Our flying club needs its own FPV racing quadcopter for the training squad, about ten a year, built by our volunteers. It flies in the 220 class, so 220 mm between motor centres on the diagonal. We have boxes of 5 inch (127 mm) two-blade propellers with 5 mm bores, and four-cell 14.8 V packs of 160 g with XT60 plugs. I want 9.3 N of pull from each rotor and 1,600 W in full-throttle bursts of a few seconds. We'll cut the flat top plate for the pack ourselves, about 30 g. Just leave it a level seat with M3 threads.

Without plate and pack it should weigh under 400 g and fit a case 350 x 350 x 80 mm inside, propellers on. It flies outdoors in the dry, 0 to 35 °C, and has to survive a flat 20 g landing. The pilots are used to a camera looking 12 degrees up. Video goes to our 5.8 GHz goggles, control comes from 2.4 GHz handsets. Trainees crash, so a broken structure must be replaceable in an evening for under €10 of material. The whole craft should stay under €400 in parts. Last season two suppliers dropped their electronics halfway through, and I don't want the fleet's power and control to depend on that again.

The workshop has a lathe, a small mill, a laser cutter, a router, saws, filament and resin printers, and a soldering bench with a reflow oven. Outside we can use machining, sheet metal and moulding firms, circuit board houses and the usual model shops.

---

**What a race and a crash ask of it**

I budget 310 g for the craft. With the 160 g pack and 30 g plate it flies at 500 g. Full throttle gives 4 x 9.3 = 37 N, 7.6 times the weight, or 6.8 times at the 370 g estimated below.

The flat landing loads the arms more than flight does. The craft stands on its motor mounts, so the other 340 g bears on four arms: 0.34 x 20 x 9.81 / 4 = 17 N at each motor, against 9.3 N in flight.

**Fitting four 127 mm discs round a narrow body**

The class fixes the diagonal, so the free choice is the angle of the arms. The posts that carry the top plate stand higher than the propellers, so the blades must pass outside them.

| Choice | Option | Result |
|---|---|---|
| Arm angle | Plus layout | 347 mm each way, 3 mm inside the case; front rotor in the camera's view |
| | 45 degree X | Tips pass 14.3 mm from the centre line and hit the nose posts, whose outer faces are at 15.3 mm |
| | **52.3 degree wide X** | Tips pass at 23.5 mm; 7.5 mm left between front and rear discs |
| Structure | 4 mm carbon plate | About 12 times stiffer in the arm, but bought sheet and a routing job after each crash |
| | Bolted-on arms | Joints at the highest bending moment, and more screws |
| | **One printed piece** | Some 70 g of filament per crash; soft |
| Motor control | One four-channel board in the stack | About 23 W in one place, outside the propellers' air |
| | **One board on each arm** | Lies wholly under its disc; replaced singly |

At 55 degrees the front and rear motors would be 126 mm apart and the discs would overlap.

**An arm for the landing**

The €10 limit decides for the printed frame. It is ABS, because the motors run hot and PLA or PETG softens sooner. The arm is 17.5 wide and 5 thick. From the motor to where the arm starts to flare is 68 mm, so the landing gives 17 x 68 / 72.9 mm³ = 16 MPa, against roughly 35 MPa for ABS. At 3 mm thick it would be 44 MPa and break. That is for rough ground that holds up only the motors; on a smooth floor the deck, 3 mm up, touches too and takes part of the load.

The price is stiffness. With E = 2,200 MPa the straight arm alone bends 9.3 x 68³ / (3 x 2,200 x 182) = 2.4 mm at full throttle. With the deck's own give I estimate 4 mm. That is 2.3 N/mm with about 45 g on the end, so the arm rings near 35 Hz and the flight controller's rate loop needs low gains.

**Turning the propellers**

All four rotors are direct drive and need no reducer.

| | Needed | Available |
|---|---|---|
| Torque, burst | 0.11 N m | 4.15 mN m/A x 27 A = 0.112 N m, before losses |
| Torque, steady | set by flying | 0.083 N m at 20 A |
| Speed | 25,000 rpm loaded | 2,300 rpm/V x 14.8 V = 34,000 rpm free |

At 25,000 rpm the back-voltage is 10.9 V, which leaves 3.9 V for losses. An 1,800 rpm/V motor would leave 0.9 V, too little for winding, leads and pack at about 21 A. Shaft power is 2,618 rad/s x 0.11 = 288 W. The ideal power for 9.3 N through this disc is 161 W, so the propeller must reach 56 %.

Lift passes from the shaft through clip, washer and lower ball bearing into the motor base, then through four M3 screws into the arm. At 0.25 N m each screw pulls about 420 N. Sunk 7 mm washers hold the ABS to 14 MPa; the bare heads would give twice that. Warm ABS creeps, so the pull left after hot runs has to be measured. The 8 mm screws end level with the top of the 3 mm foot. A 10 mm screw would run into the winding.

Clockwise motors have left-hand threads, so that drag tightens every nut.

**Power and control boards of our own**

We lay out the power board, flight controller and speed controllers ourselves and have them made in panels. The stack keeps the common 30.5 mm M3 square. The boards are 8 mm apart, which clears the 5.9 mm capacitors and leaves a lane for wires.

Each 27 x 13 mm speed controller lies on foam strips under two ties. It takes 20 A steady and 27 A in bursts, when I estimate 5.7 W of heat (27² x 7.8 mΩ).

**Camera and radios**

The camera sits on a plate tilted 12 degrees. The lens ends about 79 mm forward, behind the deck's end at 81.5. The mount stops 0.7 mm below the tops of the posts, so the top plate seats on all seven.

At the tail one holder carries the video transmitter on edge, the receiver and two aerial tubes. In the upper socket an upright 62 mm tube would reach 83.5 mm, too high for the case. So one tube rises at 45 degrees and the other lies level, and the null of one is not the null of the other.

**Pieces**

| Piece | Material | Process | What it asks of the shape |
|---|---|---|---|
| Frame | ABS | Filament print, solid, deck down | Flat deck; screw seats open upward in the print |
| Camera mount | PETG | Filament print, 0.1 mm layers | Stands on its foot |
| Radio holder | PETG | Filament print | Stands on its floor; sloped roof over the antenna jack |
| Aerial tube (2) | PA6 | Sawn tube | Plain ends |
| Power board, flight controller, speed controllers (4) | FR4 | Etched, placed, reflowed | Plain outlines, drilled wire holes |
| Motors, propellers, posts, spacers, camera, radios, plug | as supplied | Bought | Standard interfaces |

At ten a year no mould pays, and catalogue hardware keeps the price down.

**Wires and current**

The red battery lead goes to the flight controller, which measures the current, and from there to the power board. The black lead goes straight to the power board through a slot in the radio holder. Each arm has a twisted power pair, a throttle pair and three phase wires held in a sleeve beside the motor. Camera video passes through the flight controller's overlay to the transmitter.

**Building it and mending it**

1. Screw the motors on from below, with a threadlocker that spares ABS.
2. Solder the speed controllers' wires, then tape and tie the boards down.
3. Build up the stack, and plug in the leads.
4. Fit the camera on its mount, the radios on their holder, then the posts, plug and antenna.
5. Test the craft and its motor stops on the fused lead without propellers, then fit them.

All wires run above the frame. After a crash the ties are cut, the foam strips are peeled off, the screws come out from below, and the electronics lift off without unsoldering. A burnt motor does need soldering.

**Check against the brief**

- 220 mm diagonal, 127 mm propellers, 5 mm shafts, XT60: met.
- Case 350 x 350 x 80 mm: met, 308 x 301 x 70 mm over antenna, propellers and plug.
- Under 400 g: to be weighed on the first wired craft. The budget is 310 g. Adding up the pieces one by one, without wires or the parts on our own boards, gives nearer 335 g. For those I estimate another 35 g. That 370 g is too near the limit to count as met; if the scales show 400 g or more, weight must come off, first by hollowing out the radio holder, which saves only a few grams.
- 9.3 N per rotor: not shown. The torque takes 26.5 of the 27 A, and iron and friction losses probably need more than the rest. A motor with somewhat fewer rpm/V has to be chosen, then tested.
- 1,600 W bursts: 4 x 27 A x 14.8 V = 1,600 W, to be tested. The plug bears 60 A steady, so 108 A is for bursts only.
- 20 g flat landing: to be tested; 16 MPa in the arm, or 18 MPa if the craft comes out at 370 g. The notch at the root's 2 mm radius isn't in that; its peak has to be worked out, and the radius enlarged if need be.
- 0 to 35 °C, dry: to be tested with hot motors and the transmitter, which sheds 3 W at 0.6 mm from its PETG holder. If that softens, it must be ABS.
- Camera at 12 degrees, 5.8 GHz video: met. 2.4 GHz control: the band fits, but the club has to name its handsets' protocol before we order receivers.
- Top plate: met, seven M3 threads at one height. The plate needs an opening for the battery lead near the tail.
- Evening repair: to be tested.
- Supply of electronics: missed, because of the receiver. The power board, flight controller and speed controllers are to be our own layouts; the model has only their outlines and holes yet, so circuits and firmware are still to be designed. The receiver, which control also needs, stays a catalogue unit, as do the camera and video transmitter. Before the whole fleet is ordered, a second maker's receiver has to be proved with the club's handsets and our flight controller; it may need another cradle. The model has a cradle for the first receiver only.
- €10 and €400: not costed. The printed structure and catalogue motors, propellers and hardware serve them, but a priced parts list has to show both before release.

Three weak spots stay open: the soft arms, speed controllers that bear only idle and hover currents in still air, and no fuse or switch. A blown fuse would drop the craft, so pulling the plug is the hard stop. That puts a hand between rear discs 47 mm apart, so the flight controller is set to stop all four motors at a switch on the handset, and equally when its radio signal is lost, and each speed controller is set to stop its own when the throttle signal fails. No craft is released until all three stops have worked without propellers. The arms must be thickened if low gains fly badly, and the speed controllers need heat sinks if they overheat in test flights. The club has yet to say whether it takes flying unfused and that reach for the plug; if not, a fuse and a disconnect clear of the discs must be added. On the bench nothing can drop, so the first power-up after building or mending goes through a fused lead, which the workshop keeps: an XT60 at each end and a 5 A blade fuse in the red wire. Idling without propellers, I estimate 0.5 A for each motor and 0.5 A for the rest, 2.5 A in all.

design.py (build123d, millimetres) builds the pieces and their assembly, and ends with product, the parts list, where each made piece names the folder of its shop programs. Its other words: bodies: what moves as one, the first standing still; joins: how the copies of a body hold; joints: a tree, each at 0 in the pose drawn; cables: drawn only; order: each copy with the way it comes from, and how far; show: about six seconds of the product at work; in_place: wound, tied or threaded where it sits; yearly: how many are made in a year; spec: the ratings, loads, sizes and flows of such a product; drives: what moves each axis; balances: it walks, flies, swims or balances. Part 1 of 2:

FILE: design.py
"""FPV racing quadcopter, top plate and battery off. x points to the nose, z up."""

import math

from build123d import *


UP = (Align.CENTER, Align.CENTER, Align.MIN)
DOWN = (Align.CENTER, Align.CENTER, Align.MAX)
OUT = (Align.MIN, Align.CENTER, Align.MIN)
FLIP = Rot(180, 0, 0)

# Screws
M3_CLEAR, M3_CORE, M3_SEAT, M3_HEAD_H = 3.4, 2.5, 6.9, 3  # the core size is also the pilot for a thread-forming screw
M2_CLEAR, M2_CORE = 2.2, 1.6
SEAT_SINK = 0.1  # countersunk heads are sunk this far into the underside
MOUNT_SINK = 1  # and those that cut their thread in a blind hole this much deeper, so that they engage two diameters

# Frame
DIAGONAL, ARM_ANGLE = 220, 52.3
ARM_L = DIAGONAL / 2
HEADINGS = (180 + ARM_ANGLE, -ARM_ANGLE, ARM_ANGLE, 180 - ARM_ANGLE)  # rear right, front right, front left, rear left
FRAME_T, ARM_W, PAD_D = 5, 17.5, 29
ARCH_R, PAD_BLEND_R, ROOT_R, CORNER_R = 24, 12, 2, 6
DECK_END = 81.5
DECK_SIDE = ((30, 26.5), (56, 18.3), (DECK_END, 17))  # the hollow arc from arm to nose or tail
FRAME_Z = M3_HEAD_H  # it stands on the heads of the motor screws
DECK = FRAME_Z + FRAME_T
MOTOR_HOLES = (16, 19)  # the 22 mm motors' standard foot, M3 in a cross
RELIEF_D = 7  # room for the shaft's clip
M3_WASHER_D, M3_WASHER_T, WASHER_SEAT_D = 7, 0.5, 7.4  # ISO 7089, sunk flush under each motor screw
PAD_VENT_AF = 4  # hexagonal air inlets under the motor's cooling windows

# Standoffs and the board stack (standard 30.5 mm square, M3)
HEX_AF, HEX_BREAK, STANDOFF_L = 5.5, 0.3, 30
STANDOFF_TAP, STANDOFF_DRILL = 7, 8.5  # depths
TAIL_POST = (-74, 0)
POSTS = (*((x, y) for x, wide in ((-36.5, 15.5), (36.5, 15.5), (74.5, 12.5)) for y in (-wide, wide)), TAIL_POST)
STACK_PITCH = 30.5
STACK = tuple((sx * STACK_PITCH / 2, sy * STACK_PITCH / 2) for sx in (-1, 1) for sy in (-1, 1))
LOWER_L, UPPER_L = 6, 8  # spacers: the lower one is tapped and holds the screw, the upper one slips over it
BOARD_W, BOARD_T, BOARD_R, BOARD_HOLE = 36, 1.6, 2.5, 3.2
TAB_L, TAB_W = 14, 22  # the power board's battery tab
PDB_Z = DECK + LOWER_L
PDB_TOP = PDB_Z + BOARD_T
FC_Z = PDB_TOP + UPPER_L
FC_TOP = FC_Z + BOARD_T

# Supply: a four-cell pack, and each motor's current in a burst of full throttle
VOLTS, PEAK_AMPS = 14.8, 27

# Where wires meet the boards
WIRE_HOLE, ESC_HOLE = 3.8, 1.9
PDB_PLUS, PDB_MINUS = (-11, -0.4), (-28, 7)
PDB_ESC_Y, PDB_ESC_PLUS, PDB_ESC_MINUS = 14.8, {-1: -6.5, 1: 10}, {-1: -10, 1: 6.5}  # by the arm's end of the craft
PDB_CAMERA, PDB_VTX, PDB_FC = ((16, -7), (16, -4.5)), ((-21.5, -9), (-19, -9)), (16, 0)  # plus, then minus
PDB_BULK = ((-3.4, 7.3), (3.9, 7.3), (11.2, 6.8))  # three capacitors, 6.3 across and 5.9 high, which the wires pass
FC_IN, FC_OUT = (-15.2, 8.4), (-15.2, -0.4)
FC_RADIO, FC_SOCKET_IN = (14.8, -7.9), 14.8

# Motor, a bought 2205 outrunner; heights from the top of the arm
BELL_D, BELL_TOP = 27.9, 16.5
FOOT_T, TUBE_D, TUBE_TOP, LEDGE_D = 3, 10, 12, 11.5
BEARING_BORE, BEARING_D, BEARING_W, SHOULDER_D = 3, 8, 4, 7  # 693ZZ
FOOT_BREAK, LEAD_IN = 0.8, 0.3
WINDOWS, WINDOW_R, WINDOW_W, WINDOW_ARC, NOTCH_W = (-90, 0, 90), 9.6, 4, 26, 7  # cooling windows and the leads' way out
STATOR_D, STATOR_H, STATOR_Z, TEETH = 22, 5, 5, 12
YOKE_D, TOOTH_W, SHOE_T, SLOT_GAP, COIL_T, COIL_R = 13, 1.6, 0.7, 1.5, 0.9, (6.9, 10)
GLUE_GAP = 0.04
RING_Z, RING_H, RING_BREAK = 3.4, 9, 0.2
RING_BORE = 25.3  # leaves 1.3 of steel behind the magnets, at about 1.6 T
MAGNETS, MAGNET_H, MAGNET_ARC, AIR_GAP = 14, 6, 21, 0.25
MAGNET_Z = STATOR_Z + (STATOR_H - MAGNET_H) / 2
CAP_Z = RING_Z + RING_H
CROWN_D, RIM_H = 22.4, 0.6
SPIGOT_LEAD, CAP_BORE, CAP_ROOM_R, CAP_WEB, HUB_BOSS_D = 0.2, 23.9, 2, 1.3, 9
PRONG_W, PRONG_H = 0.9, 1.2  # the spigot ends in a prong between each two magnets, which seat at the prongs' roots
SPIGOT_Z = MAGNET_Z + MAGNET_H - PRONG_H
VENTS, VENT_L, VENT_W, VENT_DEPTH = 6, 8.5, 3, 3
VENT_R, VENT_Z = (BELL_D + CROWN_D) / 4, (CAP_Z + RIM_H + BELL_TOP) / 2 - 0.2
VENT_LEAN = 52  # the vents' axes from the upright
PRESS, RING_PRESS, BEARING_PRESS = 0.03, 0.04, 0.012  # interference of the shaft in the cap, the cap in the ring and the bearings in the base (N7); the last two with retaining compound
SEAT_D, COLLAR_D, COLLAR_Z, COLLAR_TOP, NOSE_D = 5.2, 6.6, 12.4, 13.2, 4.2
PROP_SHAFT_D, PROP_PITCH, PROP_THREAD_L, THREAD_BREAK = 5, 0.8, 11.5, 0.5  # M5 propeller seat; the nut clamps hubs from 5.5 high
SEAT_TOP = BELL_TOP - 0.2
WASHER_D, WASHER_T, END_PLAY = 4.4, 0.3, 0.15
CLIP_GROOVE, CLIP_GROOVE_W, CLIP_D, CLIP_T, SHAFT_END = 2.3, 0.65, 6, 0.6, -2.2  # DIN 6799
CLIP_Z = -WASHER_T - END_PLAY - CLIP_T
BELL_ANGLES = (42, 3, 36, 33)

# Propeller, a bought 5 x 4 inch with blunt tips
HUB_D, HUB_H, HUB_BORE, HUB_EDGE = 13.4, 8.5, 5.05, 0.4
BLADE = (  # radius, leading edge y and z, trailing edge y and z, thickness, and thickness at the trailing edge
    (3, 5.6, 5.5, -5.6, 2.6, 5.8, 3.6),  # the root flares into the hub
    (7.5, 5.9, 6.6, -5.3, 1.6, 3.2, 1),
    (12, 6.8, 6.8, -6.0, 1.2, 2.4, 0.3),
    (20, 7.7, 6.9, -7.3, 1.0, 2.0, 0.3),
    (29, 8.0, 7.2, -8.4, 1.1, 1.7, 0.3),
    (38, 7.9, 7.5, -8.7, 1.7, 1.5, 0.3),
    (47, 7.3, 7.6, -8.2, 2.6, 1.3, 0.3),
    (55, 6.5, 7.6, -7.0, 3.7, 1.1, 0.3),
    (60, 5.6, 7.5, -6.0, 4.4, 0.9, 0.3),
    (62, 4.3, 7.2, -5.5, 4.7, 0.8, 0.3),
    (63.3, 1.0, 6.4, -4.8, 4.9, 0.6, 0.3),
)
STRETCHES = (BLADE[:3], BLADE[2:8], BLADE[7:])  # root, span and tip
CAMBER, NOSE = 0.02, 0.04  # the camber and the round nose, as shares of the chord
PROP_ANGLES = (-39, 34.5, 129, 33)
NUT_AF, NUT_H, FLANGE_D = 8, 7.1, 11.8
INSERT_D, INSERT_SINK = 6, 0.4  # the nylon ring, under the nut's rolled rim
SHAFT_TOP = BELL_TOP + HUB_H + NUT_H  # level with the nut, so that the thread runs through its nylon ring

# Speed controllers, along the arm
ESC_AT, ESC_L, ESC_W, ESC_T = 60.5, 27, 13, 1.2
STRIP_L, STRIP_W, STRIP_T, STRIPS_X = 2.8, 12, 2.3, (-8.2, 4.1)  # foam tape under the ties, where the board has no parts and no solder joints
ESC_Z = DECK + STRIP_T
ESC_TOP = ESC_Z + ESC_T
ESC_PAD_X, ESC_POWER_Y, ESC_SIGNAL_Y, ESC_PHASE_Y = 11.7, 4.3, 0.9, 4.1
TIES_AT, TIE_W, TIE_T, TIE_RISE = (51.5, 65.5), 2.5, 0.9, 1.22
SHRINK_AT, SHRINK_L, SHRINK_T, PHASE_PITCH, PHASE_LIE = 88, 6.5, 0.3, 1.8, 1.25  # the motor's leads lie side by side in a sleeve, this high above the arm

# Camera and its mount: u across the plate, v up it, w toward the lens
CAM_X, CAM_TILT = 60.8, 12
CAM_W, CAM_PITCH, CAM_V, CAM_BOARD_T = 28, 23, 14.6, 1  # two M2 screws in its top corners
PLATE_T, PLATE_H, BOSS_H, BOSS_W = 2, CAM_V + CAM_W / 2 + 0.5, 2, 5.5  # its top stays 0.7 under the standoffs' ends, which carry the top plate
PLATE_CORNER, PLATE_EDGE = 2.5, 0.6
LUG_X, LUG_R, LUG_EDGE = 50.5, 4, 1  # the foot runs out into a flat lug, round its screw, whose tip stands out on top
FLANK_ANGLE, FLANK_ENDS, FLANK_SINK = 20, (8, 13), 1.8  # the foot's flanks leave the lug at this angle, and end at these half widths below and above, so deep in the plate
RIB = (  # lengthwise sections: y, height of the lug, where it starts to rise and the rib's fullness (both behind the plate), height of the rib
    (0, 4.6, 10, 6, 27.5),
    (4.5, 4.5, 10, 5.4, 26),
    (9, 3.8, 6, 1.2, 18),
    (13.5, 3, 3, 0.2, 8),
)
FOOT_X, FOOT_PILOT = 58.5, 7.5  # a second screw, under the rib
CAM_PLUG, CAM_PLUG_SIZE = (-9.9, 3.4), (4.8, 3.2, 6.6)
LENS_D, LENS_L, LENS_THREAD = 14, 15, 12  # S-mount, M12 x 0.5

# Radio holder and what it carries
HOLDER_X, HOLDER_W, HOLDER_H = (-79.5, -48), 15, 27
PILLAR_L, PILLAR_OUT, POST_PLAY = 8.5, 2, 0.4
SLOT_X, SLOT_Y = -68.5, (-5, 3)
HOLDER_FLOOR, HOLDER_SCREW, HOLDER_PILOT = 8.5, (-57, -1), 7
NOTCH_X, NOTCH_L, NOTCH_H = -54.5, 4, 1.2
SLOPE = ((-59, HOLDER_H), (-52, 23), (-46.5, 15))  # the far wall falls toward the stack
VTX_L, VTX_H, VTX_T, VTX_AT = 30, 21, 1, (-62.3, 22.3)
VTX_HOLES = ((-13.2, -8), (-13.2, 8))
VTX_PILOT, SHIELD_T = 5, 1.4  # the hot shield keeps an air gap to the holder
VTX_Y = -HOLDER_W / 2 - PILLAR_OUT
RX_L, RX_H, RX_T, RX_X, TAPE_T = 26, 19, 5, -70, 1.5
CRADLE_WALL, CRADLE_H, CRADLE_FLOOR, CRADLE_PLAY, POST_H, POST_X = 1.6, 10, 2, 0.4, 22, -72
RX_Y = HOLDER_W / 2 + TAPE_T + RX_T / 2
AERIAL_D, AERIAL_WALL, AERIAL_L, AERIAL_X, AERIAL_PLAY = 3, 0.7, 62, -74, 0.3
AERIALS = ((21.5, 45), (14, 0))  # height at the root, angle above the level
SMA_D, SMA_PITCH, SMA_L = 6.35, 0.706, 9.5  # SMA, 1/4-36
SMA_X = VTX_AT[0] - VTX_L / 2
JACK_ROOM_D, JACK_ROOM_H, JACK_ROOF = 3.1, 7, 2.4
COAX_D, COAX_STRAIGHT, COAX_R, COAX_ANGLE, COAX_END = 4.6, 22, 42, 35, 30
RADOME_D, RADOME_H = 32, 15

# Battery plug (XT60, contacts 7.2 apart), buzzer and header
XT_W, XT_T, XT_L, XT_PITCH, XT_AT, XT_LEAN = 15.6, 8, 16, 7.2, (-68.2, 0, 52.4), 38
SLEEVE_D, SLEEVE_L, LEAD_D = 4.3, 15, 3.6
CUP_D, CUP_L = 5.1, 4.5  # the sleeve where it has shrunk over the pin's solder cup
BUZZER_D, BUZZER_L, BUZZER_X, BUZZER_Y, BUZZER_PITCH, PIN_D = 12, 9.5, -23, -8.3, 6.5, 0.6
BUZZER_SEAMS, SEAM_W = (4.4, 7.6), 0.3
HEADER_PITCH, HEADER_WAYS, HEADER_X, HEADER_Y, HEADER_PIN, HEADER_PLUG_L = 2.54, 6, 16.5, 4.2, 0.64, 14
HEADER_YS = tuple(HEADER_Y + HEADER_PITCH * ((HEADER_WAYS - 1) / 2 - k) for k in range(HEADER_WAYS))  # video, motors 4 to 1, and the supply's minus
HEADER_ROWS = ((HEADER_X - 6.6, 1.5 * HEADER_PITCH), (HEADER_X - 6.6 + HEADER_PITCH, 0.5 * HEADER_PITCH))  # x of the legs, height of the pins
SOCKET_D, SOCKET_W, SOCKET_H, SOCKET_PLUG_L = 4.3, 6.4, 2.9, 3  # JST SH, 1 mm pitch
PLUG_GRIP = 0.04


def polar(r, angle):
    return r * math.cos(math.radians(angle)), r * math.sin(math.radians(angle))


def on_arm(k, along=0, across=0, z=0, turn=0):
    """A place on arm k, with x pointing out along it."""
    return Rot(0, 0, HEADINGS[k]) * Pos(along, across, z) * Rot(0, 0, turn)


def on_motor(k, z=0, turn=0):
    """A place on the axis of motor k, z above the arm, turned from the craft's x."""
    return Pos(*polar(ARM_L, HEADINGS[k]), DECK + z) * Rot(0, 0, turn)


def turned(profile, mode=Mode.ADD):
    """Revolves (radius, z) points about Z, in the open BuildPart."""
    return revolve(Plane.XZ * Face(Wire.make_polygon(profile)), Axis.Z, mode=mode)


def tapped_hole(d, core, depth, drilled):
    """What drill and tap take out of a blind hole, along +z from its mouth."""
    point = core / 2 / math.tan(math.radians(59))
    with BuildPart(mode=Mode.PRIVATE) as hole:
        turned([(0, 0), (d / 2, 0), (d / 2, depth), (core / 2, depth), (core / 2, drilled), (0, drilled + point)])
    return hole.part


FOOT_HOLES = tuple(polar(MOTOR_HOLES[k % 2] / 2, 45 + 90 * k) for k in range(4))
MOUNT_SCREWS = ((LUG_X, 0, 0), (FOOT_X, 0, MOUNT_SINK), (*HOLDER_SCREW, MOUNT_SINK))  # x, y, and how much deeper the head lies
CAM_PLANE = Plane((CAM_X, 0, DECK), x_dir=(0, 1, 0), z_dir=(polar(1, CAM_TILT)[0], 0, polar(1, CAM_TILT)[1]))
CAM_HOLES = tuple((side * CAM_PITCH / 2, CAM_V + CAM_PITCH / 2) for side in (-1, 1))
VTX_PLANE = Plane((VTX_AT[0], VTX_Y, VTX_AT[1]), x_dir=(1, 0, 0), z_dir=(0, -1, 0))
AERIAL_PLANES = tuple(Plane((AERIAL_X, RX_Y, z), x_dir=(0, 1, 0), z_dir=(-polar(1, a)[0], 0, polar(1, a)[1])) for z, a in AERIALS)
VENT_PLANE = Plane((VENT_R, 0, VENT_Z), x_dir=(0, 1, 0), z_dir=(polar(1, VENT_LEAN)[1], 0, polar(1, VENT_LEAN)[0]))


# ---------------------------------------------------------------- printed pieces

def make_frame():
    with BuildPart() as frame:
        with BuildSketch() as plan:
            with BuildLine():
                root = DECK_SIDE[0]
                ThreePointArc(*DECK_SIDE)
                Polyline(DECK_SIDE[-1], (DECK_END, 0), (0, 0), (0, 10), root)
            make_face()
            mirror(about=Plane.XZ)
            mirror(about=Plane.YZ)
            for heading in HEADINGS:
                Rectangle(ARM_L, ARM_W, rotation=heading, align=(Align.MIN, Align.CENTER))
                with Locations(polar(ARM_L, heading)):
                    Circle(PAD_D / 2)
            fillet([v for v in plan.vertices() if abs(v.X) < 0.01], ARCH_R)
            neck = math.hypot(ARM_L - math.sqrt(PAD_D**2 - ARM_W**2) / 2, ARM_W / 2)  # where an arm's edge meets its pad
            fillet([v for v in plan.vertices() if abs(math.hypot(v.X, v.Y) - neck) < 0.01], PAD_BLEND_R)
            fillet([v for v in plan.vertices() if 29 < abs(v.X) < 35 and abs(v.Y) < 30], ROOT_R)
            fillet([v for v in plan.vertices() if abs(abs(v.X) - DECK_END) < 0.01 and 10 < abs(v.Y) < 20], CORNER_R)
        extrude(amount=FRAME_T)
        with Locations(*(on_arm(k, ARM_L) for k in range(4))):
            Hole(RELIEF_D / 2)
            with Locations(*(Pos(x, y) * FLIP for x, y in FOOT_HOLES)):
                CounterBoreHole(M3_CLEAR / 2, WASHER_SEAT_D / 2, M3_WASHER_T)
        with BuildSketch(*(Plane(on_arm(k, ARM_L)) for k in range(4))):
            with Locations(*(Rot(0, 0, angle) * Pos(WINDOW_R, 0) for angle in WINDOWS)):
                RegularPolygon(PAD_VENT_AF / 2, 6, major_radius=False, rotation=30)
        extrude(amount=FRAME_T, mode=Mode.SUBTRACT)
        with Locations(*(Pos(x, y) * FLIP for x, y in (*POSTS, *STACK)), *(Pos(*place) * FLIP for place in MOUNT_SCREWS)):  # ISO 10642 seats
            CounterSinkHole(M3_CLEAR / 2, M3_SEAT / 2, counter_sink_angle=90)
        with Locations(*((x, y) for x, y, sink in MOUNT_SCREWS if sink)):
            Cylinder(M3_SEAT / 2, MOUNT_SINK, align=UP, mode=Mode.SUBTRACT)
    return frame.part


def behind_plate(reach, y, height):
    """The point that lies reach behind the back of the camera mount's plate, at a height above the deck."""
    return Vector(CAM_X - height * math.tan(math.radians(CAM_TILT)) - reach, y, DECK + height)


def rib_section(y, lug, run, full, top):
    """A lengthwise section of the foot: flat on the lug, then a hollow sweep up the plate, in which it ends."""
    tail, rise, end = Vector(LUG_X - LUG_R - 1, y, DECK), behind_plate(run, y, lug), behind_plate(-0.1, y, top)
    sweep_up = Edge.make_bezier(rise, behind_plate(full, y, lug), behind_plate(0.6 * full, y, lug + 2.5), end)
    corners = [end, behind_plate(-PLATE_T, y, top), behind_plate(-PLATE_T, y, 0), tail, tail + Vector(0, 0, lug), rise]
    return Face(Wire([sweep_up, *(Edge.make_line(a, b) for a, b in zip(corners, corners[1:]))]))


def foot_plan(height, half):
    """The foot from above: round about the lug's screw, with flanks that flare into the plate."""
    start, end = Vector(LUG_X, 0, DECK + height) + Vector(polar(LUG_R, 90 + FLANK_ANGLE)), behind_plate(-FLANK_SINK, half, height)
    left = (start, start + Vector(polar((end.X - start.X) / 2, FLANK_ANGLE)), end)
    right = [Vector(p.X, -p.Y, p.Z) for p in left]
    nose = Edge.make_three_point_arc(start, (LUG_X - LUG_R, 0, start.Z), right[0])
    return Face(Wire([nose, Edge.make_bezier(*left), Edge.make_bezier(*right), Edge.make_line(end, right[-1])]))


def make_camera_mount():
    """Built where it stands on the deck."""
    plane = CAM_PLANE
    with BuildPart() as foot:
        loft([*(rib_section(-y, *row) for y, *row in RIB[:0:-1]), *(rib_section(*row) for row in RIB)])
        loft([foot_plan(*level) for level in zip((-1, PLATE_H + 1), FLANK_ENDS)], ruled=True, mode=Mode.INTERSECT)
        nose = foot.edges().filter_by_position(Axis.Z, DECK + RIB[-1][1], DECK + PLATE_H).sort_by(Axis.X)[0]
        fillet(nose, LUG_EDGE)  # runs on along both flanks
    with BuildPart() as mount:
        with BuildSketch(plane) as plate:
            with Locations((0, -2)):
                Rectangle(CAM_W, PLATE_H + 2, align=(Align.CENTER, Align.MIN))
            fillet(plate.vertices().group_by(Axis.Y)[-1], PLATE_CORNER)
        extrude(amount=PLATE_T + BOSS_H)
        fillet(mount.faces().sort_by(Axis(plane.origin, plane.z_dir))[0].edges().sort_by(Axis.Z)[1:], PLATE_EDGE)
        add(foot.part)
        with BuildSketch(plane.offset(PLATE_T)) as relief:  # leaves four corner bosses
            with Locations((0, CAM_V)):
                Rectangle(CAM_W - 2 * BOSS_W, 2 * CAM_W)
                Rectangle(2 * CAM_W, CAM_W - 2 * BOSS_W)
            fillet([v for v in relief.vertices() if abs(v.X) < CAM_W / 2 and abs(v.Y - CAM_V) < CAM_W / 2], 2)
        extrude(amount=BOSS_H, mode=Mode.SUBTRACT)
        with Locations(plane * Pos(*CAM_PLUG, PLATE_T + BOSS_H)):  # window for the camera's plug and wires
            Box(CAM_PLUG_SIZE[0] + 0.6, CAM_PLUG_SIZE[1] + 0.6, 9, align=DOWN, mode=Mode.SUBTRACT)
        split(bisect_by=Plane.XY.offset(DECK))
        with Locations(*(plane * Pos(u, v, PLATE_T + BOSS_H) for u, v in CAM_HOLES)):
            Hole(M2_CORE / 2, PLATE_T + BOSS_H)
        with Locations((LUG_X, 0, DECK), (FOOT_X, 0, DECK)):
            Cylinder(M3_CORE / 2, FOOT_PILOT, align=UP, mode=Mode.SUBTRACT)
    return mount.part


def make_radio_holder():
    """Built where it stands on the deck."""
    (rear, front), half = HOLDER_X, HOLDER_W / 2
    outer = half + TAPE_T + RX_T + CRADLE_PLAY + CRADLE_WALL
    with BuildPart() as holder:
        with BuildSketch(Plane.XY.offset(DECK)) as plan:
            Polygon((rear, VTX_Y), (rear + PILLAR_L, VTX_Y), (rear + PILLAR_L, -half), (front, -half),
                    (front, SLOT_Y[1]), (SLOPE[-1][0], SLOT_Y[1]), (SLOPE[-1][0], half), (rear, half), align=None)
            fillet([v for v in plan.vertices() if v.X == rear and v.Y < 0], 2.4)
            fillet([v for v in plan.vertices() if v.X == front and v.Y == -half], 1.5)
        extrude(amount=HOLDER_H)
        with BuildSketch(Plane.XY.offset(DECK + HOLDER_FLOOR)) as slot:  # the battery lead's way
            with Locations((SLOT_X, SLOT_Y[0])):
                Rectangle(30, SLOT_Y[1] - SLOT_Y[0], align=Align.MIN)
            fillet(slot.vertices(), 2)
        extrude(amount=HOLDER_H, mode=Mode.SUBTRACT)
        with BuildSketch(Plane.XZ.offset(-SLOT_Y[0])):
            with BuildLine():
                edge = ThreePointArc(*((x, DECK + z) for x, z in SLOPE))
                Polyline(edge @ 1, (SLOPE[-1][0], DECK + HOLDER_H), edge @ 0)
            make_face()
        extrude(amount=-HOLDER_W, mode=Mode.SUBTRACT)
        with BuildSketch(Plane.XZ.offset(-SLOT_Y[0])):
            with Locations((NOTCH_X, DECK + HOLDER_H)):
                Rectangle(NOTCH_L, 2 * NOTCH_H)
            Polygon((front - 3, DECK + HOLDER_H), (front, DECK + HOLDER_H - 5), (front, DECK + HOLDER_H), align=None)
        extrude(amount=half, mode=Mode.SUBTRACT)
        with Locations((rear, half, DECK)):  # the aerials' post
            Box(POST_X - rear, outer - half - 0.5, POST_H, align=Align.MIN)
        with Locations((AERIAL_X, half, DECK)):  # the receiver's cradle
            Box(SLOPE[-1][0] - AERIAL_X, outer - half, CRADLE_H, align=Align.MIN)
        with Locations((POST_X, half, DECK + CRADLE_FLOOR)):
            Box(RX_L + 10, outer - half - CRADLE_WALL, CRADLE_H, align=Align.MIN, mode=Mode.SUBTRACT)
        with Locations(*(p.location for p in AERIAL_PLANES)):
            Cylinder(AERIAL_D / 2 + AERIAL_PLAY / 2, 15, align=UP, mode=Mode.SUBTRACT)
            Cylinder(AERIAL_D / 2 - 0.5, 4, align=DOWN, mode=Mode.SUBTRACT)
        with BuildSketch(Plane.XY.offset(DECK)):
            with Locations(TAIL_POST):
                RegularPolygon((HEX_AF + POST_PLAY) / 2, 6, major_radius=False)
        extrude(amount=HOLDER_H, mode=Mode.SUBTRACT)
        with BuildSketch(Plane.YZ.offset(rear)):  # room for the antenna jack, under a roof that prints without support
            with Locations((VTX_Y, VTX_AT[1] - JACK_ROOM_H / 2)):
                Polygon((0, 0), (JACK_ROOM_D, 0), (JACK_ROOM_D, JACK_ROOM_H), (0, JACK_ROOM_H + JACK_ROOF), align=None)
        extrude(amount=PILLAR_L - 1.5, mode=Mode.SUBTRACT)
        with Locations(*(VTX_PLANE * Pos(u, v) for u, v in VTX_HOLES)):
            Cylinder(M2_CORE / 2, VTX_PILOT, align=DOWN, mode=Mode.SUBTRACT)
        with Locations((*HOLDER_SCREW, DECK)):
            Cylinder(M3_CORE / 2, HOLDER_PILOT, align=UP, mode=Mode.SUBTRACT)
    return holder.part


def make_aerial_tube():
    with BuildPart() as tube:
        Cylinder(AERIAL_D / 2, AERIAL_L, align=UP)
        Hole(AERIAL_D / 2 - AERIAL_WALL)
    return tube.part


# ---------------------------------------------------------------- bought: hexagon posts

def hexagon_bar(length):
    """A length of hexagon bar with its corners broken, in the open BuildPart."""
    flat, corner = HEX_AF / 2, HEX_AF / math.sqrt(3) + 0.05
    extrude(Face(Wire.make_polygon([polar(HEX_AF / math.sqrt(3), 60 * k) for k in range(6)])), length, dir=(0, 0, 1))
    turned([(0, 0), (flat - 0.05, 0), (corner, HEX_BREAK), (corner, length - HEX_BREAK), (flat - 0.05, length), (0, length)], Mode.INTERSECT)


def make_standoff():
    with BuildPart() as post:
        hexagon_bar(STANDOFF_L)
        with Locations(Pos(), Pos(0, 0, STANDOFF_L) * FLIP):
            add(tapped_hole(3, M3_CORE, STANDOFF_TAP, STANDOFF_DRILL), mode=Mode.SUBTRACT)
    return post.part


def spacer(length, bore):
    with BuildPart() as part:
        hexagon_bar(length)
        Hole(bore / 2)
    return part.part


def make_lower_spacer():
    """Tapped M3 right through."""
    return spacer(LOWER_L, 3)


def make_upper_spacer():
    return spacer(UPPER_L, BOARD_HOLE)


# ---------------------------------------------------------------- bought: motor

BASE_OUTSIDE = ((TUBE_D / 2 - LEAD_IN, TUBE_TOP), (TUBE_D / 2, TUBE_TOP - LEAD_IN), (TUBE_D / 2, STATOR_Z), (LEDGE_D / 2, STATOR_Z),
                (LEDGE_D / 2, FOOT_T), (BELL_D / 2 - LEAD_IN, FOOT_T), (BELL_D / 2, FOOT_T - LEAD_IN))
CAP_OUTSIDE = ((CROWN_D / 2, BELL_TOP), (BELL_D / 2, CAP_Z + RIM_H), (BELL_D / 2, CAP_Z))


def make_motor_base():
    seat, shoulder, upper = (BEARING_D - BEARING_PRESS) / 2, SHOULDER_D / 2, TUBE_TOP - BEARING_W
    with BuildPart() as base:
        turned([*BASE_OUTSIDE, (BELL_D / 2, FOOT_BREAK), (BELL_D / 2 - FOOT_BREAK, 0), (seat + LEAD_IN, 0), (seat, LEAD_IN), (seat, BEARING_W),
                (shoulder, BEARING_W), (shoulder, upper), (seat, upper), (seat, TUBE_TOP - LEAD_IN), (seat + LEAD_IN, TUBE_TOP)])
        with BuildSketch():
            for angle in WINDOWS:
                add(arc_slot(WINDOW_R, angle, WINDOW_ARC, WINDOW_W))
            with Locations((WINDOW_W / 2 - WINDOW_R, 0)):
                RectangleRounded(12, NOTCH_W, WINDOW_W / 2, align=(Align.MAX, Align.CENTER))
        extrude(amount=FOOT_T, mode=Mode.SUBTRACT)
        with Locations(*FOOT_HOLES):
            Cylinder(1.5, FOOT_T, align=UP, mode=Mode.SUBTRACT)
    return base.part


def arc_slot(radius, middle, arc, width):
    with BuildSketch(mode=Mode.PRIVATE) as slot:
        SlotArc(Edge.make_three_point_arc(*(polar(radius, middle + k * arc / 2) for k in (-1, 0, 1))), width)
    return slot.sketch


def make_bell_cap():
    spigot, bore, foot = (RING_BORE + RING_PRESS) / 2, SEAT_D / 2, SPIGOT_Z
    with BuildPart() as cap:
        turned([*CAP_OUTSIDE, (spigot, CAP_Z), (spigot, foot + SPIGOT_LEAD), (spigot - SPIGOT_LEAD, foot), (CAP_BORE / 2, foot), (CAP_BORE / 2, COLLAR_TOP),
                (bore + LEAD_IN, COLLAR_TOP), (bore, COLLAR_TOP + LEAD_IN), (bore, BELL_TOP)])
        with BuildSketch(Plane.XZ) as room:  # over the winding, round the shaft's boss
            with Locations((HUB_BOSS_D / 2, foot)):
                Rectangle((CAP_BORE - HUB_BOSS_D) / 2, BELL_TOP - CAP_WEB - foot, align=Align.MIN)
            fillet(room.vertices().group_by(Axis.Y)[-1], CAP_ROOM_R)
        revolve(axis=Axis.Z, mode=Mode.SUBTRACT)
        with BuildSketch(Plane.XY.offset(foot)):  # the magnets' pockets
            Circle(BELL_D / 2)
            with PolarLocations(CAP_BORE / 2, MAGNETS, 180 / MAGNETS):
                Rectangle(3, PRONG_W, mode=Mode.SUBTRACT)
        extrude(amount=PRONG_H, mode=Mode.SUBTRACT)
        with BuildSketch(*(Plane(Rot(0, 0, k * 360 / VENTS) * VENT_PLANE.offset(1).location) for k in range(VENTS))):
            SlotOverall(VENT_L, VENT_W)
        extrude(amount=-VENT_DEPTH - 1, mode=Mode.SUBTRACT)
    return cap.part


def make_flux_ring():
    with BuildPart() as sleeve:
        Cylinder(BELL_D / 2, RING_H, align=UP)
        Hole(RING_BORE / 2)
        chamfer(sleeve.edges().filter_by(GeomType.CIRCLE), RING_BREAK)
    return sleeve.part


def shaft():
    """Right and left hand differ only in the thread."""
    journal, groove, prop = BEARING_BORE / 2, CLIP_GROOVE / 2, PROP_SHAFT_D / 2
    seat = (SEAT_D + PRESS) / 2
    with BuildPart() as part:
        turned([(0, SHAFT_END), (journal - LEAD_IN, SHAFT_END), (journal, SHAFT_END + LEAD_IN), (journal, CLIP_Z),
                (groove, CLIP_Z), (groove, CLIP_Z + CLIP_GROOVE_W), (journal, CLIP_Z + CLIP_GROOVE_W),
                (journal, TUBE_TOP), (NOSE_D / 2, TUBE_TOP), (NOSE_D / 2, COLLAR_Z), (COLLAR_D / 2, COLLAR_Z), (COLLAR_D / 2, COLLAR_TOP),
                (seat, COLLAR_TOP), (seat, SEAT_TOP - LEAD_IN), (prop, SEAT_TOP), (prop, SHAFT_TOP - THREAD_BREAK), (prop - THREAD_BREAK, SHAFT_TOP), (0, SHAFT_TOP)])
    return part.part


def make_shaft_right_hand():
    return shaft()


def make_shaft_left_hand():
    return shaft()


def make_stator():
    with BuildPart() as core:
        with BuildSketch():
            Circle(STATOR_D / 2)
            Circle(STATOR_D / 2 - SHOE_T, mode=Mode.SUBTRACT)
            with PolarLocations(STATOR_D / 2, TEETH, 180 / TEETH):
                Rectangle(3, SLOT_GAP, mode=Mode.SUBTRACT)
            with PolarLocations(0, TEETH):
                Rectangle(STATOR_D / 2 - SHOE_T / 2, TOOTH_W, align=(Align.MIN, Align.CENTER))
            Circle(YOKE_D / 2)
            Circle((TUBE_D + GLUE_GAP) / 2, mode=Mode.SUBTRACT)
        extrude(amount=STATOR_H)
    return core.part


def make_winding():
    """Twelve coils, and the ring of wire that links them."""
    with BuildPart() as winding:
        with BuildSketch(*(Plane((*polar(COIL_R[0], a), STATOR_H / 2), x_dir=polar(1, a + 90), z_dir=polar(1, a)) for a in range(0, 360, 360 // TEETH))):
            RectangleRounded(TOOTH_W + 2 * COIL_T, STATOR_H + 3 * COIL_T, 1.3 * COIL_T)
            Rectangle(TOOTH_W, STATOR_H, mode=Mode.SUBTRACT)
        extrude(amount=COIL_R[1] - COIL_R[0])
        turned([(COIL_R[0] - 0.6, -1), (COIL_R[0] + 0.6, -1), (COIL_R[0] + 0.6, -0.3), (COIL_R[0] - 0.6, -0.3)])
    return winding.part


def make_magnet():
    inner, outer = STATOR_D / 2 + AIR_GAP, (RING_BORE - GLUE_GAP) / 2
    with BuildPart() as magnet:
        with BuildSketch(Plane.XZ):
            with Locations((inner, 0)):
                Rectangle(outer - inner, MAGNET_H, align=Align.MIN)
        revolve(axis=Axis.Z, revolution_arc=MAGNET_ARC)
    return magnet.part


def ring(bore, outside, height):
    with BuildPart() as part:
        Cylinder(outside / 2, height, align=UP)
        Hole(bore / 2)
    return part.part


def make_bearing_inner():
    return ring(BEARING_BORE, 4.5, BEARING_W)


def make_bearing_outer():
    """With its balls and shields, which stand back from the faces."""
    r, w = BEARING_D / 2, BEARING_W
    with BuildPart() as outer:
        turned([(2.28, 0.2), (3.4, 0.2), (3.4, 0), (r, 0), (r, w), (3.4, w), (3.4, w - 0.2), (2.28, w - 0.2)])
    return outer.part


def make_thrust_washer():
    return ring(BEARING_BORE + 0.1, WASHER_D, WASHER_T)


def make_clip():
    with BuildPart() as clip:
        with BuildSketch():
            Circle(CLIP_D / 2)
            Circle(CLIP_GROOVE / 2, mode=Mode.SUBTRACT)
            Polygon((0, -0.97), (1, -0.97), (CLIP_D / 2, -1.7), (CLIP_D / 2, 1.7), (1, 0.97), (0, 0.97), align=None, mode=Mode.SUBTRACT)
        extrude(amount=CLIP_T)
    return clip.part


# ---------------------------------------------------------------- bought: propellers

def blade_line(row, hand, side):
    """Points from leading to trailing edge, on the back (side 1) or the face (-1)."""
    r, lead_y, lead_z, trail_y, trail_z, thick, land = row
    points = []
    for t in (0, 0.01, 0.04, 0.1, 0.2, 0.35, 0.55, 0.78, 1):
        nose, belly = math.sqrt(1 - max(0, 1 - t / NOSE) ** 2), 2.6 * math.sqrt(t) * (1 - t)
        z = lead_z + (trail_z - lead_z) * t + CAMBER * (lead_y - trail_y) * 4 * t * (1 - t)
        points.append(Vector(r, hand * (lead_y + (trail_y - lead_y) * t), z + side * (land * nose + (thick - land) * belly) / 2))
    return points


def blade_section(row, hand):
    """An aerofoil: one curve from the trailing edge over the back, round the nose and along the face."""
    points = [*blade_line(row, hand, 1)[::-1], *blade_line(row, hand, -1)[1:]]
    return Face(Wire([Edge.make_spline(points, parameters=list(range(len(points)))), Edge.make_line(points[-1], points[0])]))


def propeller(hand):
    """hand: 1 turns anticlockwise, -1 clockwise."""
    with BuildPart() as prop:
        Cylinder(HUB_D / 2, HUB_H, rotation=(0, 0, 90), align=UP)
        fillet(prop.edges().filter_by(GeomType.CIRCLE), HUB_EDGE)
        for rows in STRETCHES:
            stretch = loft([blade_section(row, hand) for row in rows])
            add(stretch.rotate(Axis.Z, 180))
        Hole(HUB_BORE / 2)
    return prop.part


def make_propeller_ccw():
    return propeller(1)


def make_propeller_cw():
    return propeller(-1)


# ---------------------------------------------------------------- circuit boards

def make_flight_controller():
    with BuildPart() as board:
        with BuildSketch():
            RectangleRounded(BOARD_W, BOARD_W, BOARD_R)
            with Locations(*STACK):
                Circle(BOARD_HOLE / 2, mode=Mode.SUBTRACT)
            with Locations(FC_IN, FC_OUT):
                Circle(WIRE_HOLE / 2, mode=Mode.SUBTRACT)
            with Locations(*((x, y) for x, _ in HEADER_ROWS for y in HEADER_YS)):
                Circle(0.5, mode=Mode.SUBTRACT)
        extrude(amount=BOARD_T)
    return board.part


def make_power_board():
    with BuildPart() as board:
        with BuildSketch() as plan:
            Rectangle(BOARD_W, BOARD_W)
            Rectangle(BOARD_W / 2 + TAB_L, TAB_W, align=(Align.MAX, Align.CENTER))
            fillet(plan.vertices(), BOARD_R)
            with Locations(*STACK):
                Circle(BOARD_HOLE / 2, mode=Mode.SUBTRACT)
            with Locations(PDB_PLUS, PDB_MINUS):
                Circle(WIRE_HOLE / 2, mode=Mode.SUBTRACT)
            with Locations(*((x, side * PDB_ESC_Y) for x in (*PDB_ESC_PLUS.values(), *PDB_ESC_MINUS.values()) for side in (-1, 1))):
                Circle(ESC_HOLE / 2, mode=Mode.SUBTRACT)
        extrude(amount=BOARD_T)
    return board.part


def make_speed_controller():
    with BuildPart() as board:
        with BuildSketch():
            RectangleRounded(ESC_L, ESC_W, 1)
            with Locations(*((-ESC_PAD_X, side * ESC_POWER_Y) for side in (-1, 1)), *((ESC_PAD_X, side * ESC_PHASE_Y) for side in (-1, 0, 1))):
                Circle(ESC_HOLE / 2, mode=Mode.SUBTRACT)
        extrude(amount=ESC_T)
    return board.part


# ---------------------------------------------------------------- bought: fasteners

def hexagon_socket(af, top, depth):
    extrude(Face(Wire.make_polygon([(*polar(af / math.sqrt(3), 60 * k), top) for k in range(6)])), depth, dir=(0, 0, -1), mode=Mode.SUBTRACT)


def countersunk_screw(length):
    with BuildPart() as screw:
        turned([(0, 0), (3.36, 0), (1.5, -1.86), (1.5, 0.3 - length), (1.2, -length), (0, -length)])
        hexagon_socket(2, 0, 1.1)
    return screw.part


def cap_screw(d, length, head_d, key):
    with BuildPart() as screw:
        turned([(0, d), (head_d / 2 - d / 12, d), (head_d / 2, 0.9 * d), (head_d / 2, 0), (d / 2, 0), (d / 2, 0.12 * d - length), (0.38 * d, -length), (0, -length)])
        hexagon_socket(key, d, 0.55 * d)
    return screw.part


def make_stack_nut():
    with BuildPart() as nut:
        hexagon_bar(2.4)
        Hole(1.5)
    return nut.part


def make_propeller_nut():
    with BuildPart() as nut:
        with BuildSketch():
            RegularPolygon(NUT_AF / 2, 6, major_radius=False)
        extrude(amount=5.2)
        turned([(0, 0), (FLANGE_D / 2, 0), (FLANGE_D / 2, 1), (3.8, 2.1), (3.8, NUT_H - 0.6), (3.3, NUT_H), (INSERT_D / 2, NUT_H), (INSERT_D / 2, NUT_H - INSERT_SINK), (0, NUT_H - INSERT_SINK)])
        Hole(PROP_SHAFT_D / 2)
    return nut.part


def make_cable_tie():
    """Round arm and board, x along the arm; the head lies on the +y side."""
    arm, board, top = ARM_W / 2, ESC_W / 2, ESC_TOP + TIE_RISE
    half = ((arm, FRAME_Z), (arm, DECK), (board, ESC_TOP), (board - 1.3, top))
    with BuildPart() as tie:
        with BuildSketch(Plane.YZ):
            inside = Polygon(*half, *((-y, z) for y, z in half[::-1]), align=None)
            offset(amount=TIE_T)
            add(inside, mode=Mode.SUBTRACT)
        extrude(amount=TIE_W / 2, both=True)
        with Locations((0, arm + TIE_T / 2, DECK - 1.6)):
            Box(4.6, 3.6, 4, align=(Align.CENTER, Align.MIN, Align.MIN))
        with Locations((0, arm + 2.3, DECK + 2.4)):
            Box(TIE_W + 0.2, 1.2, 1.5, align=DOWN, mode=Mode.SUBTRACT)
    return tie.part


def block(*sizes):
    with BuildPart() as part:
        Box(*sizes, align=UP)
    return part.part


# ---------------------------------------------------------------- bought: camera, in CAM_PLANE from the board's back

def make_camera_board():
    with BuildPart() as board:
        with BuildSketch():
            RectangleRounded(CAM_W, CAM_W, 1.5)
            with Locations(*((u, v - CAM_V) for u, v in CAM_HOLES)):
                Circle(M2_CLEAR / 2, mode=Mode.SUBTRACT)
        extrude(amount=CAM_BOARD_T)
        Box(11, 11, 1.3, align=DOWN)
        with Locations((-11, -6, CAM_BOARD_T)):
            Box(2.6, 3.4, 2, align=UP)
    return board.part


def make_lens_holder():
    with BuildPart() as holder:
        with BuildSketch():
            RectangleRounded(17, 17, 1)
        extrude(amount=4)
        Cylinder(LENS_D / 2 + 0.8, 8.5, align=UP)
        with BuildSketch():
            SlotOverall(24, 4)
        extrude(amount=6)
        with Locations((0, 0, 2)):
            Cylinder(LENS_THREAD / 2, 7, align=UP, mode=Mode.SUBTRACT)
    return holder.part


def make_lens():
    """M12 x 0.5 barrel with a fluted focusing ring."""
    r = LENS_D / 2
    with BuildPart() as lens:
        turned([(0, 2), (LENS_THREAD / 2, 2), (LENS_THREAD / 2, LENS_L - 4.5), (r, LENS_L - 4.5), (r, LENS_L - 0.5), (r - 0.5, LENS_L), (r - 1.5, LENS_L), (4, LENS_L - 1), (0, LENS_L - 1)])
        with Locations((0, 0, LENS_L - 4.5)), PolarLocations(r + 0.2, 24):
            Cylinder(0.5, 2.5, align=UP, mode=Mode.SUBTRACT)
    return lens.part


def make_lens_glass():
    with BuildPart() as glass:
        with BuildSketch(Plane.XZ):
            with BuildLine():
                Polyline((0, 1.1), (0, 0), (4, 0))
                RadiusArc((4, 0), (0, 1.1), -7.8)
            make_face()
        revolve(axis=Axis.Z)
    return glass.part


# ---------------------------------------------------------------- bought: video transmitter, in VTX_PLANE from the board's back

def make_transmitter_board():
    with BuildPart() as board:
        with BuildSketch():
            Rectangle(VTX_L, VTX_H)
            with Locations(*VTX_HOLES):
                Circle(M2_CLEAR / 2, mode=Mode.SUBTRACT)
        extrude(amount=VTX_T)
    return board.part


def make_transmitter_display():
    with BuildPart() as display:
        Box(9.6, 6.8, 3.2, align=UP)
        with Locations((-1.4, 0, 3.2), (1.4, 0, 3.2)):  # the digit's window bars
            Box(3.4, 3.6, 0.4, mode=Mode.SUBTRACT)
        with Locations((-1.4, 0, 3), (1.4, 0, 3)):
            Box(2.2, 2.4, 0.2, align=UP)
    return display.part


def make_transmitter_coil():
    with BuildPart() as coil:
        turned([(0, 0), (2.9, 0), (2.9, 0.8), (2.3, 0.8), (2.3, 3.2), (2.9, 3.2), (2.9, 4), (0, 4)])
    return coil.part


def make_transmitter_button():
    with BuildPart() as button:
        Box(4.2, 3.2, 1.6, align=UP)
        Cylinder(0.9, 2.4, align=UP)
    return button.part


def make_sma_jack():
    """Along z from the board's edge; its legs straddle the board."""
    with BuildPart() as jack:
        Box(6.4, 6.4, 1.6, align=UP)
        Cylinder(2.6, 3, align=UP)
        with Locations((0, 0, 3)):
            Cylinder(SMA_D / 2, SMA_L - 3, align=UP)
        with GridLocations(5.4, VTX_T + 1, 2, 2):
            Box(1, 1, 4, align=DOWN)
    return jack.part


def make_antenna_plug():
    """Along z from the board's edge, as the sleeve and the lead."""
    with BuildPart() as plug:
        with BuildSketch(Plane.XY.offset(8.5)):
            RegularPolygon(4, 6, major_radius=False)
        extrude(amount=6)
        turned([(0, 5), (3.9, 5), (3.9, 8.5), (4.7, 9), (4.7, 14), (3.9, 14.5), (0, 14.5)], Mode.INTERSECT)
        with Locations((0, 0, 5)):
            Cylinder(3.9, 3.5, align=UP)
            Cylinder(SMA_D / 2, SMA_L - 5, align=UP, mode=Mode.SUBTRACT)
    return plug.part


def make_antenna_sleeve():
    with BuildPart() as sleeve:
        turned([(0, 14.5), (3.3, 14.5), (3.3, 25.5), (2.7, 27), (2.7, 31), (COAX_D / 2, 31), (COAX_D / 2, COAX_STRAIGHT), (0, COAX_STRAIGHT)])
    return sleeve.part


COAX_BEND = Vector(COAX_R * (1 - polar(1, COAX_ANGLE)[0]), 0, 31 + polar(COAX_R, COAX_ANGLE)[1])
COAX_WAY = Vector(polar(1, COAX_ANGLE)[1], 0, polar(1, COAX_ANGLE)[0])


def make_antenna_lead():
    with BuildPart() as lead:
        with BuildLine():
            straight = Line((0, 0, COAX_STRAIGHT), (0, 0, 31))
            TangentArc(straight @ 1, COAX_BEND, tangent=(0, 0, 1))
            Line(COAX_BEND, COAX_BEND + COAX_WAY * COAX_END)
        with BuildSketch(Plane.XY.offset(COAX_STRAIGHT)):
            Circle(COAX_D / 2)
        sweep()
    return lead.part


def make_antenna_cap():
    with BuildPart() as cap:
        turned([(0, 0), (4, 0), (RADOME_D / 2, 5), (RADOME_D / 2, RADOME_H), (0, RADOME_H)])
        fillet(cap.edges().filter_by(GeomType.CIRCLE).sort_by(SortBy.RADIUS)[1:], 3)
    return cap.part


def make_receiver():
    with BuildPart() as receiver:
        Box(RX_L, RX_T, RX_H, align=OUT)
        fillet(receiver.edges().filter_by(Axis.X), 1)
    return receiver.part


# ---------------------------------------------------------------- bought: plugs and buzzer

def make_battery_plug():
    """XT60 housing, along z from its back; the -x side is the bevelled one."""
    def outline(wall):
        w, t, cut = XT_W / 2 - wall, XT_T / 2 - wall, 2.4 - wall / 2
        return Face(Wire.make_polygon([(w, -t), (w, t), (cut - w, t), (-w, t - cut), (-w, cut - t), (cut - w, -t)]))
    with BuildPart() as plug:
        extrude(outline(0), XT_L, dir=(0, 0, 1))
        extrude(outline(0.8).moved(Pos(0, 0, XT_L)), 8, dir=(0, 0, -1), mode=Mode.SUBTRACT)
        with Locations((1, -XT_T / 2, 4), (1, XT_T / 2, 4)):  # finger grips
            Box(10, 0.6, 5, mode=Mode.SUBTRACT)
        with GridLocations(XT_PITCH, 0, 2, 1):
            Hole(1.75)
    return plug.part


def make_plug_pin():
    with BuildPart() as pin:
        turned([(0, 0), (1.75, 0), (1.75, 14), (1.2, 15), (0, 15)])
    return pin.part


def make_lead_sleeve():
    """Along z toward the plug."""
    bore, cup = (LEAD_D + 0.1) / 2, SLEEVE_L - CUP_L
    with BuildPart() as sleeve:
        turned([(bore, 0), (SLEEVE_D / 2, 0), (SLEEVE_D / 2, cup - 1.5), (CUP_D / 2, cup), (CUP_D / 2, SLEEVE_L), (bore, SLEEVE_L)])
    return sleeve.part


def make_phase_sleeve():
    """Heat-shrink round a motor's three leads, lying along x."""
    with BuildPart() as sleeve:
        with BuildSketch(Plane.YZ), Locations((0, PHASE_LIE)):
            SlotOverall(2 * (PHASE_PITCH + PHASE_LIE), 2 * PHASE_LIE)
            SlotOverall(2 * (PHASE_PITCH + PHASE_LIE - SHRINK_T), 2 * (PHASE_LIE - SHRINK_T), mode=Mode.SUBTRACT)
        extrude(amount=SHRINK_L)
    return sleeve.part


def make_pin_header():
    """Two rows of right-angle pins, from the board's top."""
    with BuildPart() as header:
        with Locations((HEADER_X - HEADER_PITCH, HEADER_Y)):
            Box(HEADER_PITCH, HEADER_WAYS * HEADER_PITCH, 2 * HEADER_PITCH, align=OUT)
        for x, z in HEADER_ROWS:
            with Locations(*((x - HEADER_PIN / 2, y, z - HEADER_PIN / 2) for y in HEADER_YS)):
                Box(HEADER_X + 6 - x, HEADER_PIN, HEADER_PIN, align=OUT)
                Box(HEADER_PIN, HEADER_PIN, z + BOARD_T + 0.3, align=(Align.MIN, Align.CENTER, Align.MAX))
    return header.part


def make_header_plug():
    with BuildPart() as plug:
        with Locations((0, 0, 0.04)):
            Box(HEADER_PLUG_L, HEADER_PITCH - 0.08, 2 * HEADER_PITCH - 0.08, align=OUT)
        with Locations(*((0, 0, z - HEADER_PIN / 2) for _, z in HEADER_ROWS)):
            Box(7, HEADER_PIN - PLUG_GRIP, HEADER_PIN, align=OUT, mode=Mode.SUBTRACT)
    return plug.part


def make_receiver_socket():
    """Its mouth faces +x."""
    with BuildPart() as socket:
        with Locations((-SOCKET_D, 0)):
            Box(SOCKET_D, SOCKET_W, SOCKET_H, align=OUT)
        with Locations((-3, 0, 0.6)):
            Box(3, 5, 1.8, align=OUT, mode=Mode.SUBTRACT)
    return socket.part


def make_receiver_plug():
    with BuildPart() as plug:
        with Locations((-3, 0, 0.6)):
            Box(3, 5 + PLUG_GRIP, 1.8, align=OUT)
        with Locations((0, 0, 0.2)):
            Box(SOCKET_PLUG_L, SOCKET_W + 0.6, SOCKET_H - 0.3, align=OUT)
    return plug.part


def make_buzzer():
    """Along z from its back; the pins point to -z."""
    r = BUZZER_D / 2
    with BuildPart() as buzzer:
        turned([(0, 0), (r - 0.3, 0), (r - 0.3, 3), (r, 3.2), (r, BUZZER_L - 0.5), (r - 0.5, BUZZER_L), (1, BUZZER_L), (1, BUZZER_L - 2), (0, BUZZER_L - 2)])
        for z in BUZZER_SEAMS:
            turned([(r, z - SEAM_W / 2), (r, z + SEAM_W / 2), (r - SEAM_W / 2, z)], Mode.SUBTRACT)
        with GridLocations(0, BUZZER_PITCH, 1, 2):
            Box(PIN_D, PIN_D, 7, align=DOWN)
    return buzzer.part


# ---------------------------------------------------------------- places

ARMS = range(4)
CLOCKWISE, ANTICLOCKWISE = (0, 2), (1, 3)
CAMERA = CAM_PLANE.location * Pos(0, CAM_V, PLATE_T + BOSS_H)
VTX = VTX_PLANE.location
VTX_FACE = VTX * Pos(0, 0, VTX_T)
ANTENNA = Plane((SMA_X, VTX_Y - VTX_T / 2, VTX_AT[1]), x_dir=(0, 0, 1), z_dir=(-1, 0, 0)).location

PLUG = Pos(*XT_AT) * Rot(0, -XT_LEAN, 0)
VTX_PLUG = (16.1, -0.6)
VTX_CHIPS = (((-6.3, 1.3), 0), ((0, 3.2), 90), ((10, -8.2), 0))
VTX_SMALL = ((3.8, -7), (3.8, -4.6), (5, -2.4), (6, 8.3), (-1, -1.6))


# ---------------------------------------------------------------- wiring

def at(place, *point):
    return tuple((place * Pos(*point)).position)


def wire(d, colour, *points, start=None, end=None, straight=0):
    """A wire through points on the frame; start and end are its directions there, and it keeps the first for so many further points."""
    p = [Vector(q) for q in points]
    ways = [(b - a).normalized() + (c - b).normalized() for a, b, c in zip(p, p[1:], p[2:])]
    ways = [*[Vector(start) if start else p[1] - p[0]] * (straight + 1), *ways[straight:], Vector(end) if end else p[-1] - p[-2]]
    return {"d": d, "finish": f"{colour} rubber", "through": [["frame", [round(v, 2) for v in q], [round(v, 3) for v in way.normalized()]] for q, way in zip(p, ways)]}


RED, YELLOW, GREEN, WHITE, GREY = "#e2401c", "#e0b020", "#1c8f6a", "#f0f0ec", "#9a9c9a"
PHASE_D, POWER_D, SIGNAL_D, FINE_D = 1.7, 2.2, 1.1, 0.8  # 20, 18, 26 and 28 AWG
FORE, AFT = (1, 0, 0), (-1, 0, 0)
PLUG_BACK = HEADER_X + HEADER_PLUG_L
LANE_Z = (PDB_TOP + FC_Z) / 2
TWIST = (  # the power pair's middle along the arm, across it and in height; half the gap between its wires; share of the twist
    (23.5, 4.3, 16.9, 1.2, 0.08), (27, 4.1, 16, 1.15, 0.25), (30.5, 3.3, 14.7, 1.15, 0.46), (34, 2.3, 13.4, 1.2, 0.67),
    (37.5, 1.3, 12.7, 1.4, 0.85), (41, 0.5, 12.6, 2.2, 0.97), (45, 0.1, 12.6, 3.65, 1))
LINK_X = -30.5  # the middle of the short battery link's bend; it is fine-stranded silicone wire, and never moves


def header_loop(way, row, drift):
    """From the back of a header plug down and aft, to between the boards."""
    y, z, low = HEADER_YS[way], FC_TOP + HEADER_ROWS[row][1], LANE_Z - 0.6 - 1.2 * row
    reach = (z - low) / 2
    return (PLUG_BACK, y, z), (PLUG_BACK + reach, y + drift / 2, z - reach), (PLUG_BACK, y + drift, low)


def arm_wires(k):
    """Three phases to the motor, the power pair from the power board, the throttle pair from the flight controller."""
    arm, out = on_arm(k), (*polar(1, HEADINGS[k]), 0)
    end, side, inward = (1 if out[0] > 0 else -1), (1 if out[1] > 0 else -1), (1, -1)[k % 2]
    near, far, wires = ESC_AT - ESC_PAD_X, ESC_AT + ESC_PAD_X, []
    for n in (-1, 0, 1):
        lying, y = DECK + PHASE_LIE, n * PHASE_PITCH
        soldered = [at(arm, far + along, n * ESC_PHASE_Y, ESC_TOP + PHASE_D / 2) for along in (0, 2)]
        sleeved = [at(arm, SHRINK_AT + along, y, lying) for along in (-1, 0, SHRINK_L, SHRINK_L + 1)]
        wires.append(wire(PHASE_D, "black", *soldered, at(arm, 80.5, n * 3.2, lying + 1.4), *sleeved, at(arm, 99.2, y, lying + 0.8), at(arm, 101.3, y, DECK + STATOR_Z - 1.5 * COIL_T),
                          start=out, end=(0.35 * out[0], 0.35 * out[1], 1), straight=1))
    for colour, x, y, lay in ((RED, PDB_ESC_PLUS[end], -ESC_POWER_Y, 1), ("black", PDB_ESC_MINUS[end], ESC_POWER_Y, -1)):
        first = 0 if inward * end < 0 else -180  # the red wire's side of the pair at the power board
        turns = [polar(lay * half, first + (180 - first) * share) for *_, half, share in TWIST]
        twist = [at(arm, along, inward * across + u, z + v) for (along, across, z, *_), (u, v) in zip(TWIST, turns)]
        wires.append(wire(POWER_D, colour, (x, side * PDB_ESC_Y, PDB_TOP + POWER_D / 2), *twist, at(arm, near, y, ESC_TOP + POWER_D / 2), end=out))
    for row, colour, y in ((0, WHITE, -ESC_SIGNAL_Y), (1, "black", ESC_SIGNAL_Y)):
        loop, z = header_loop(len(ARMS) - k, row, -4), LANE_Z - 0.6
        if end > 0:
            way = ((20, side * 7.6, z - 1.2 * row), (13.2, side * 11, z + 0.6 - 1.2 * row), (7.4 - 1.3 * row, side * 13.6, z + 0.9 - 1.2 * row), (6.6 - 1.3 * row, side * 22, z - 3),
                   at(arm, 33, inward * (6.4 + 1.2 * row), 11.6), at(arm, 40.5, y + inward * 2.2, 10))
        else:
            way = ((14, side * (1 + 1.2 * row), z), (-8.5, side * (2 + 1.2 * row), z), (-20.2, side * 11, z - 1.3 * row), (-21.6, side * 20, 14.5 - 1.3 * row), at(arm, 40, y - inward * 1.5, 10.6))
        wires.append(wire(SIGNAL_D, colour, *loop, *way, *(at(arm, near - back, y, ESC_TOP + SIGNAL_D / 2) for back in (2.5, 0)), start=FORE, end=out))
    return wires
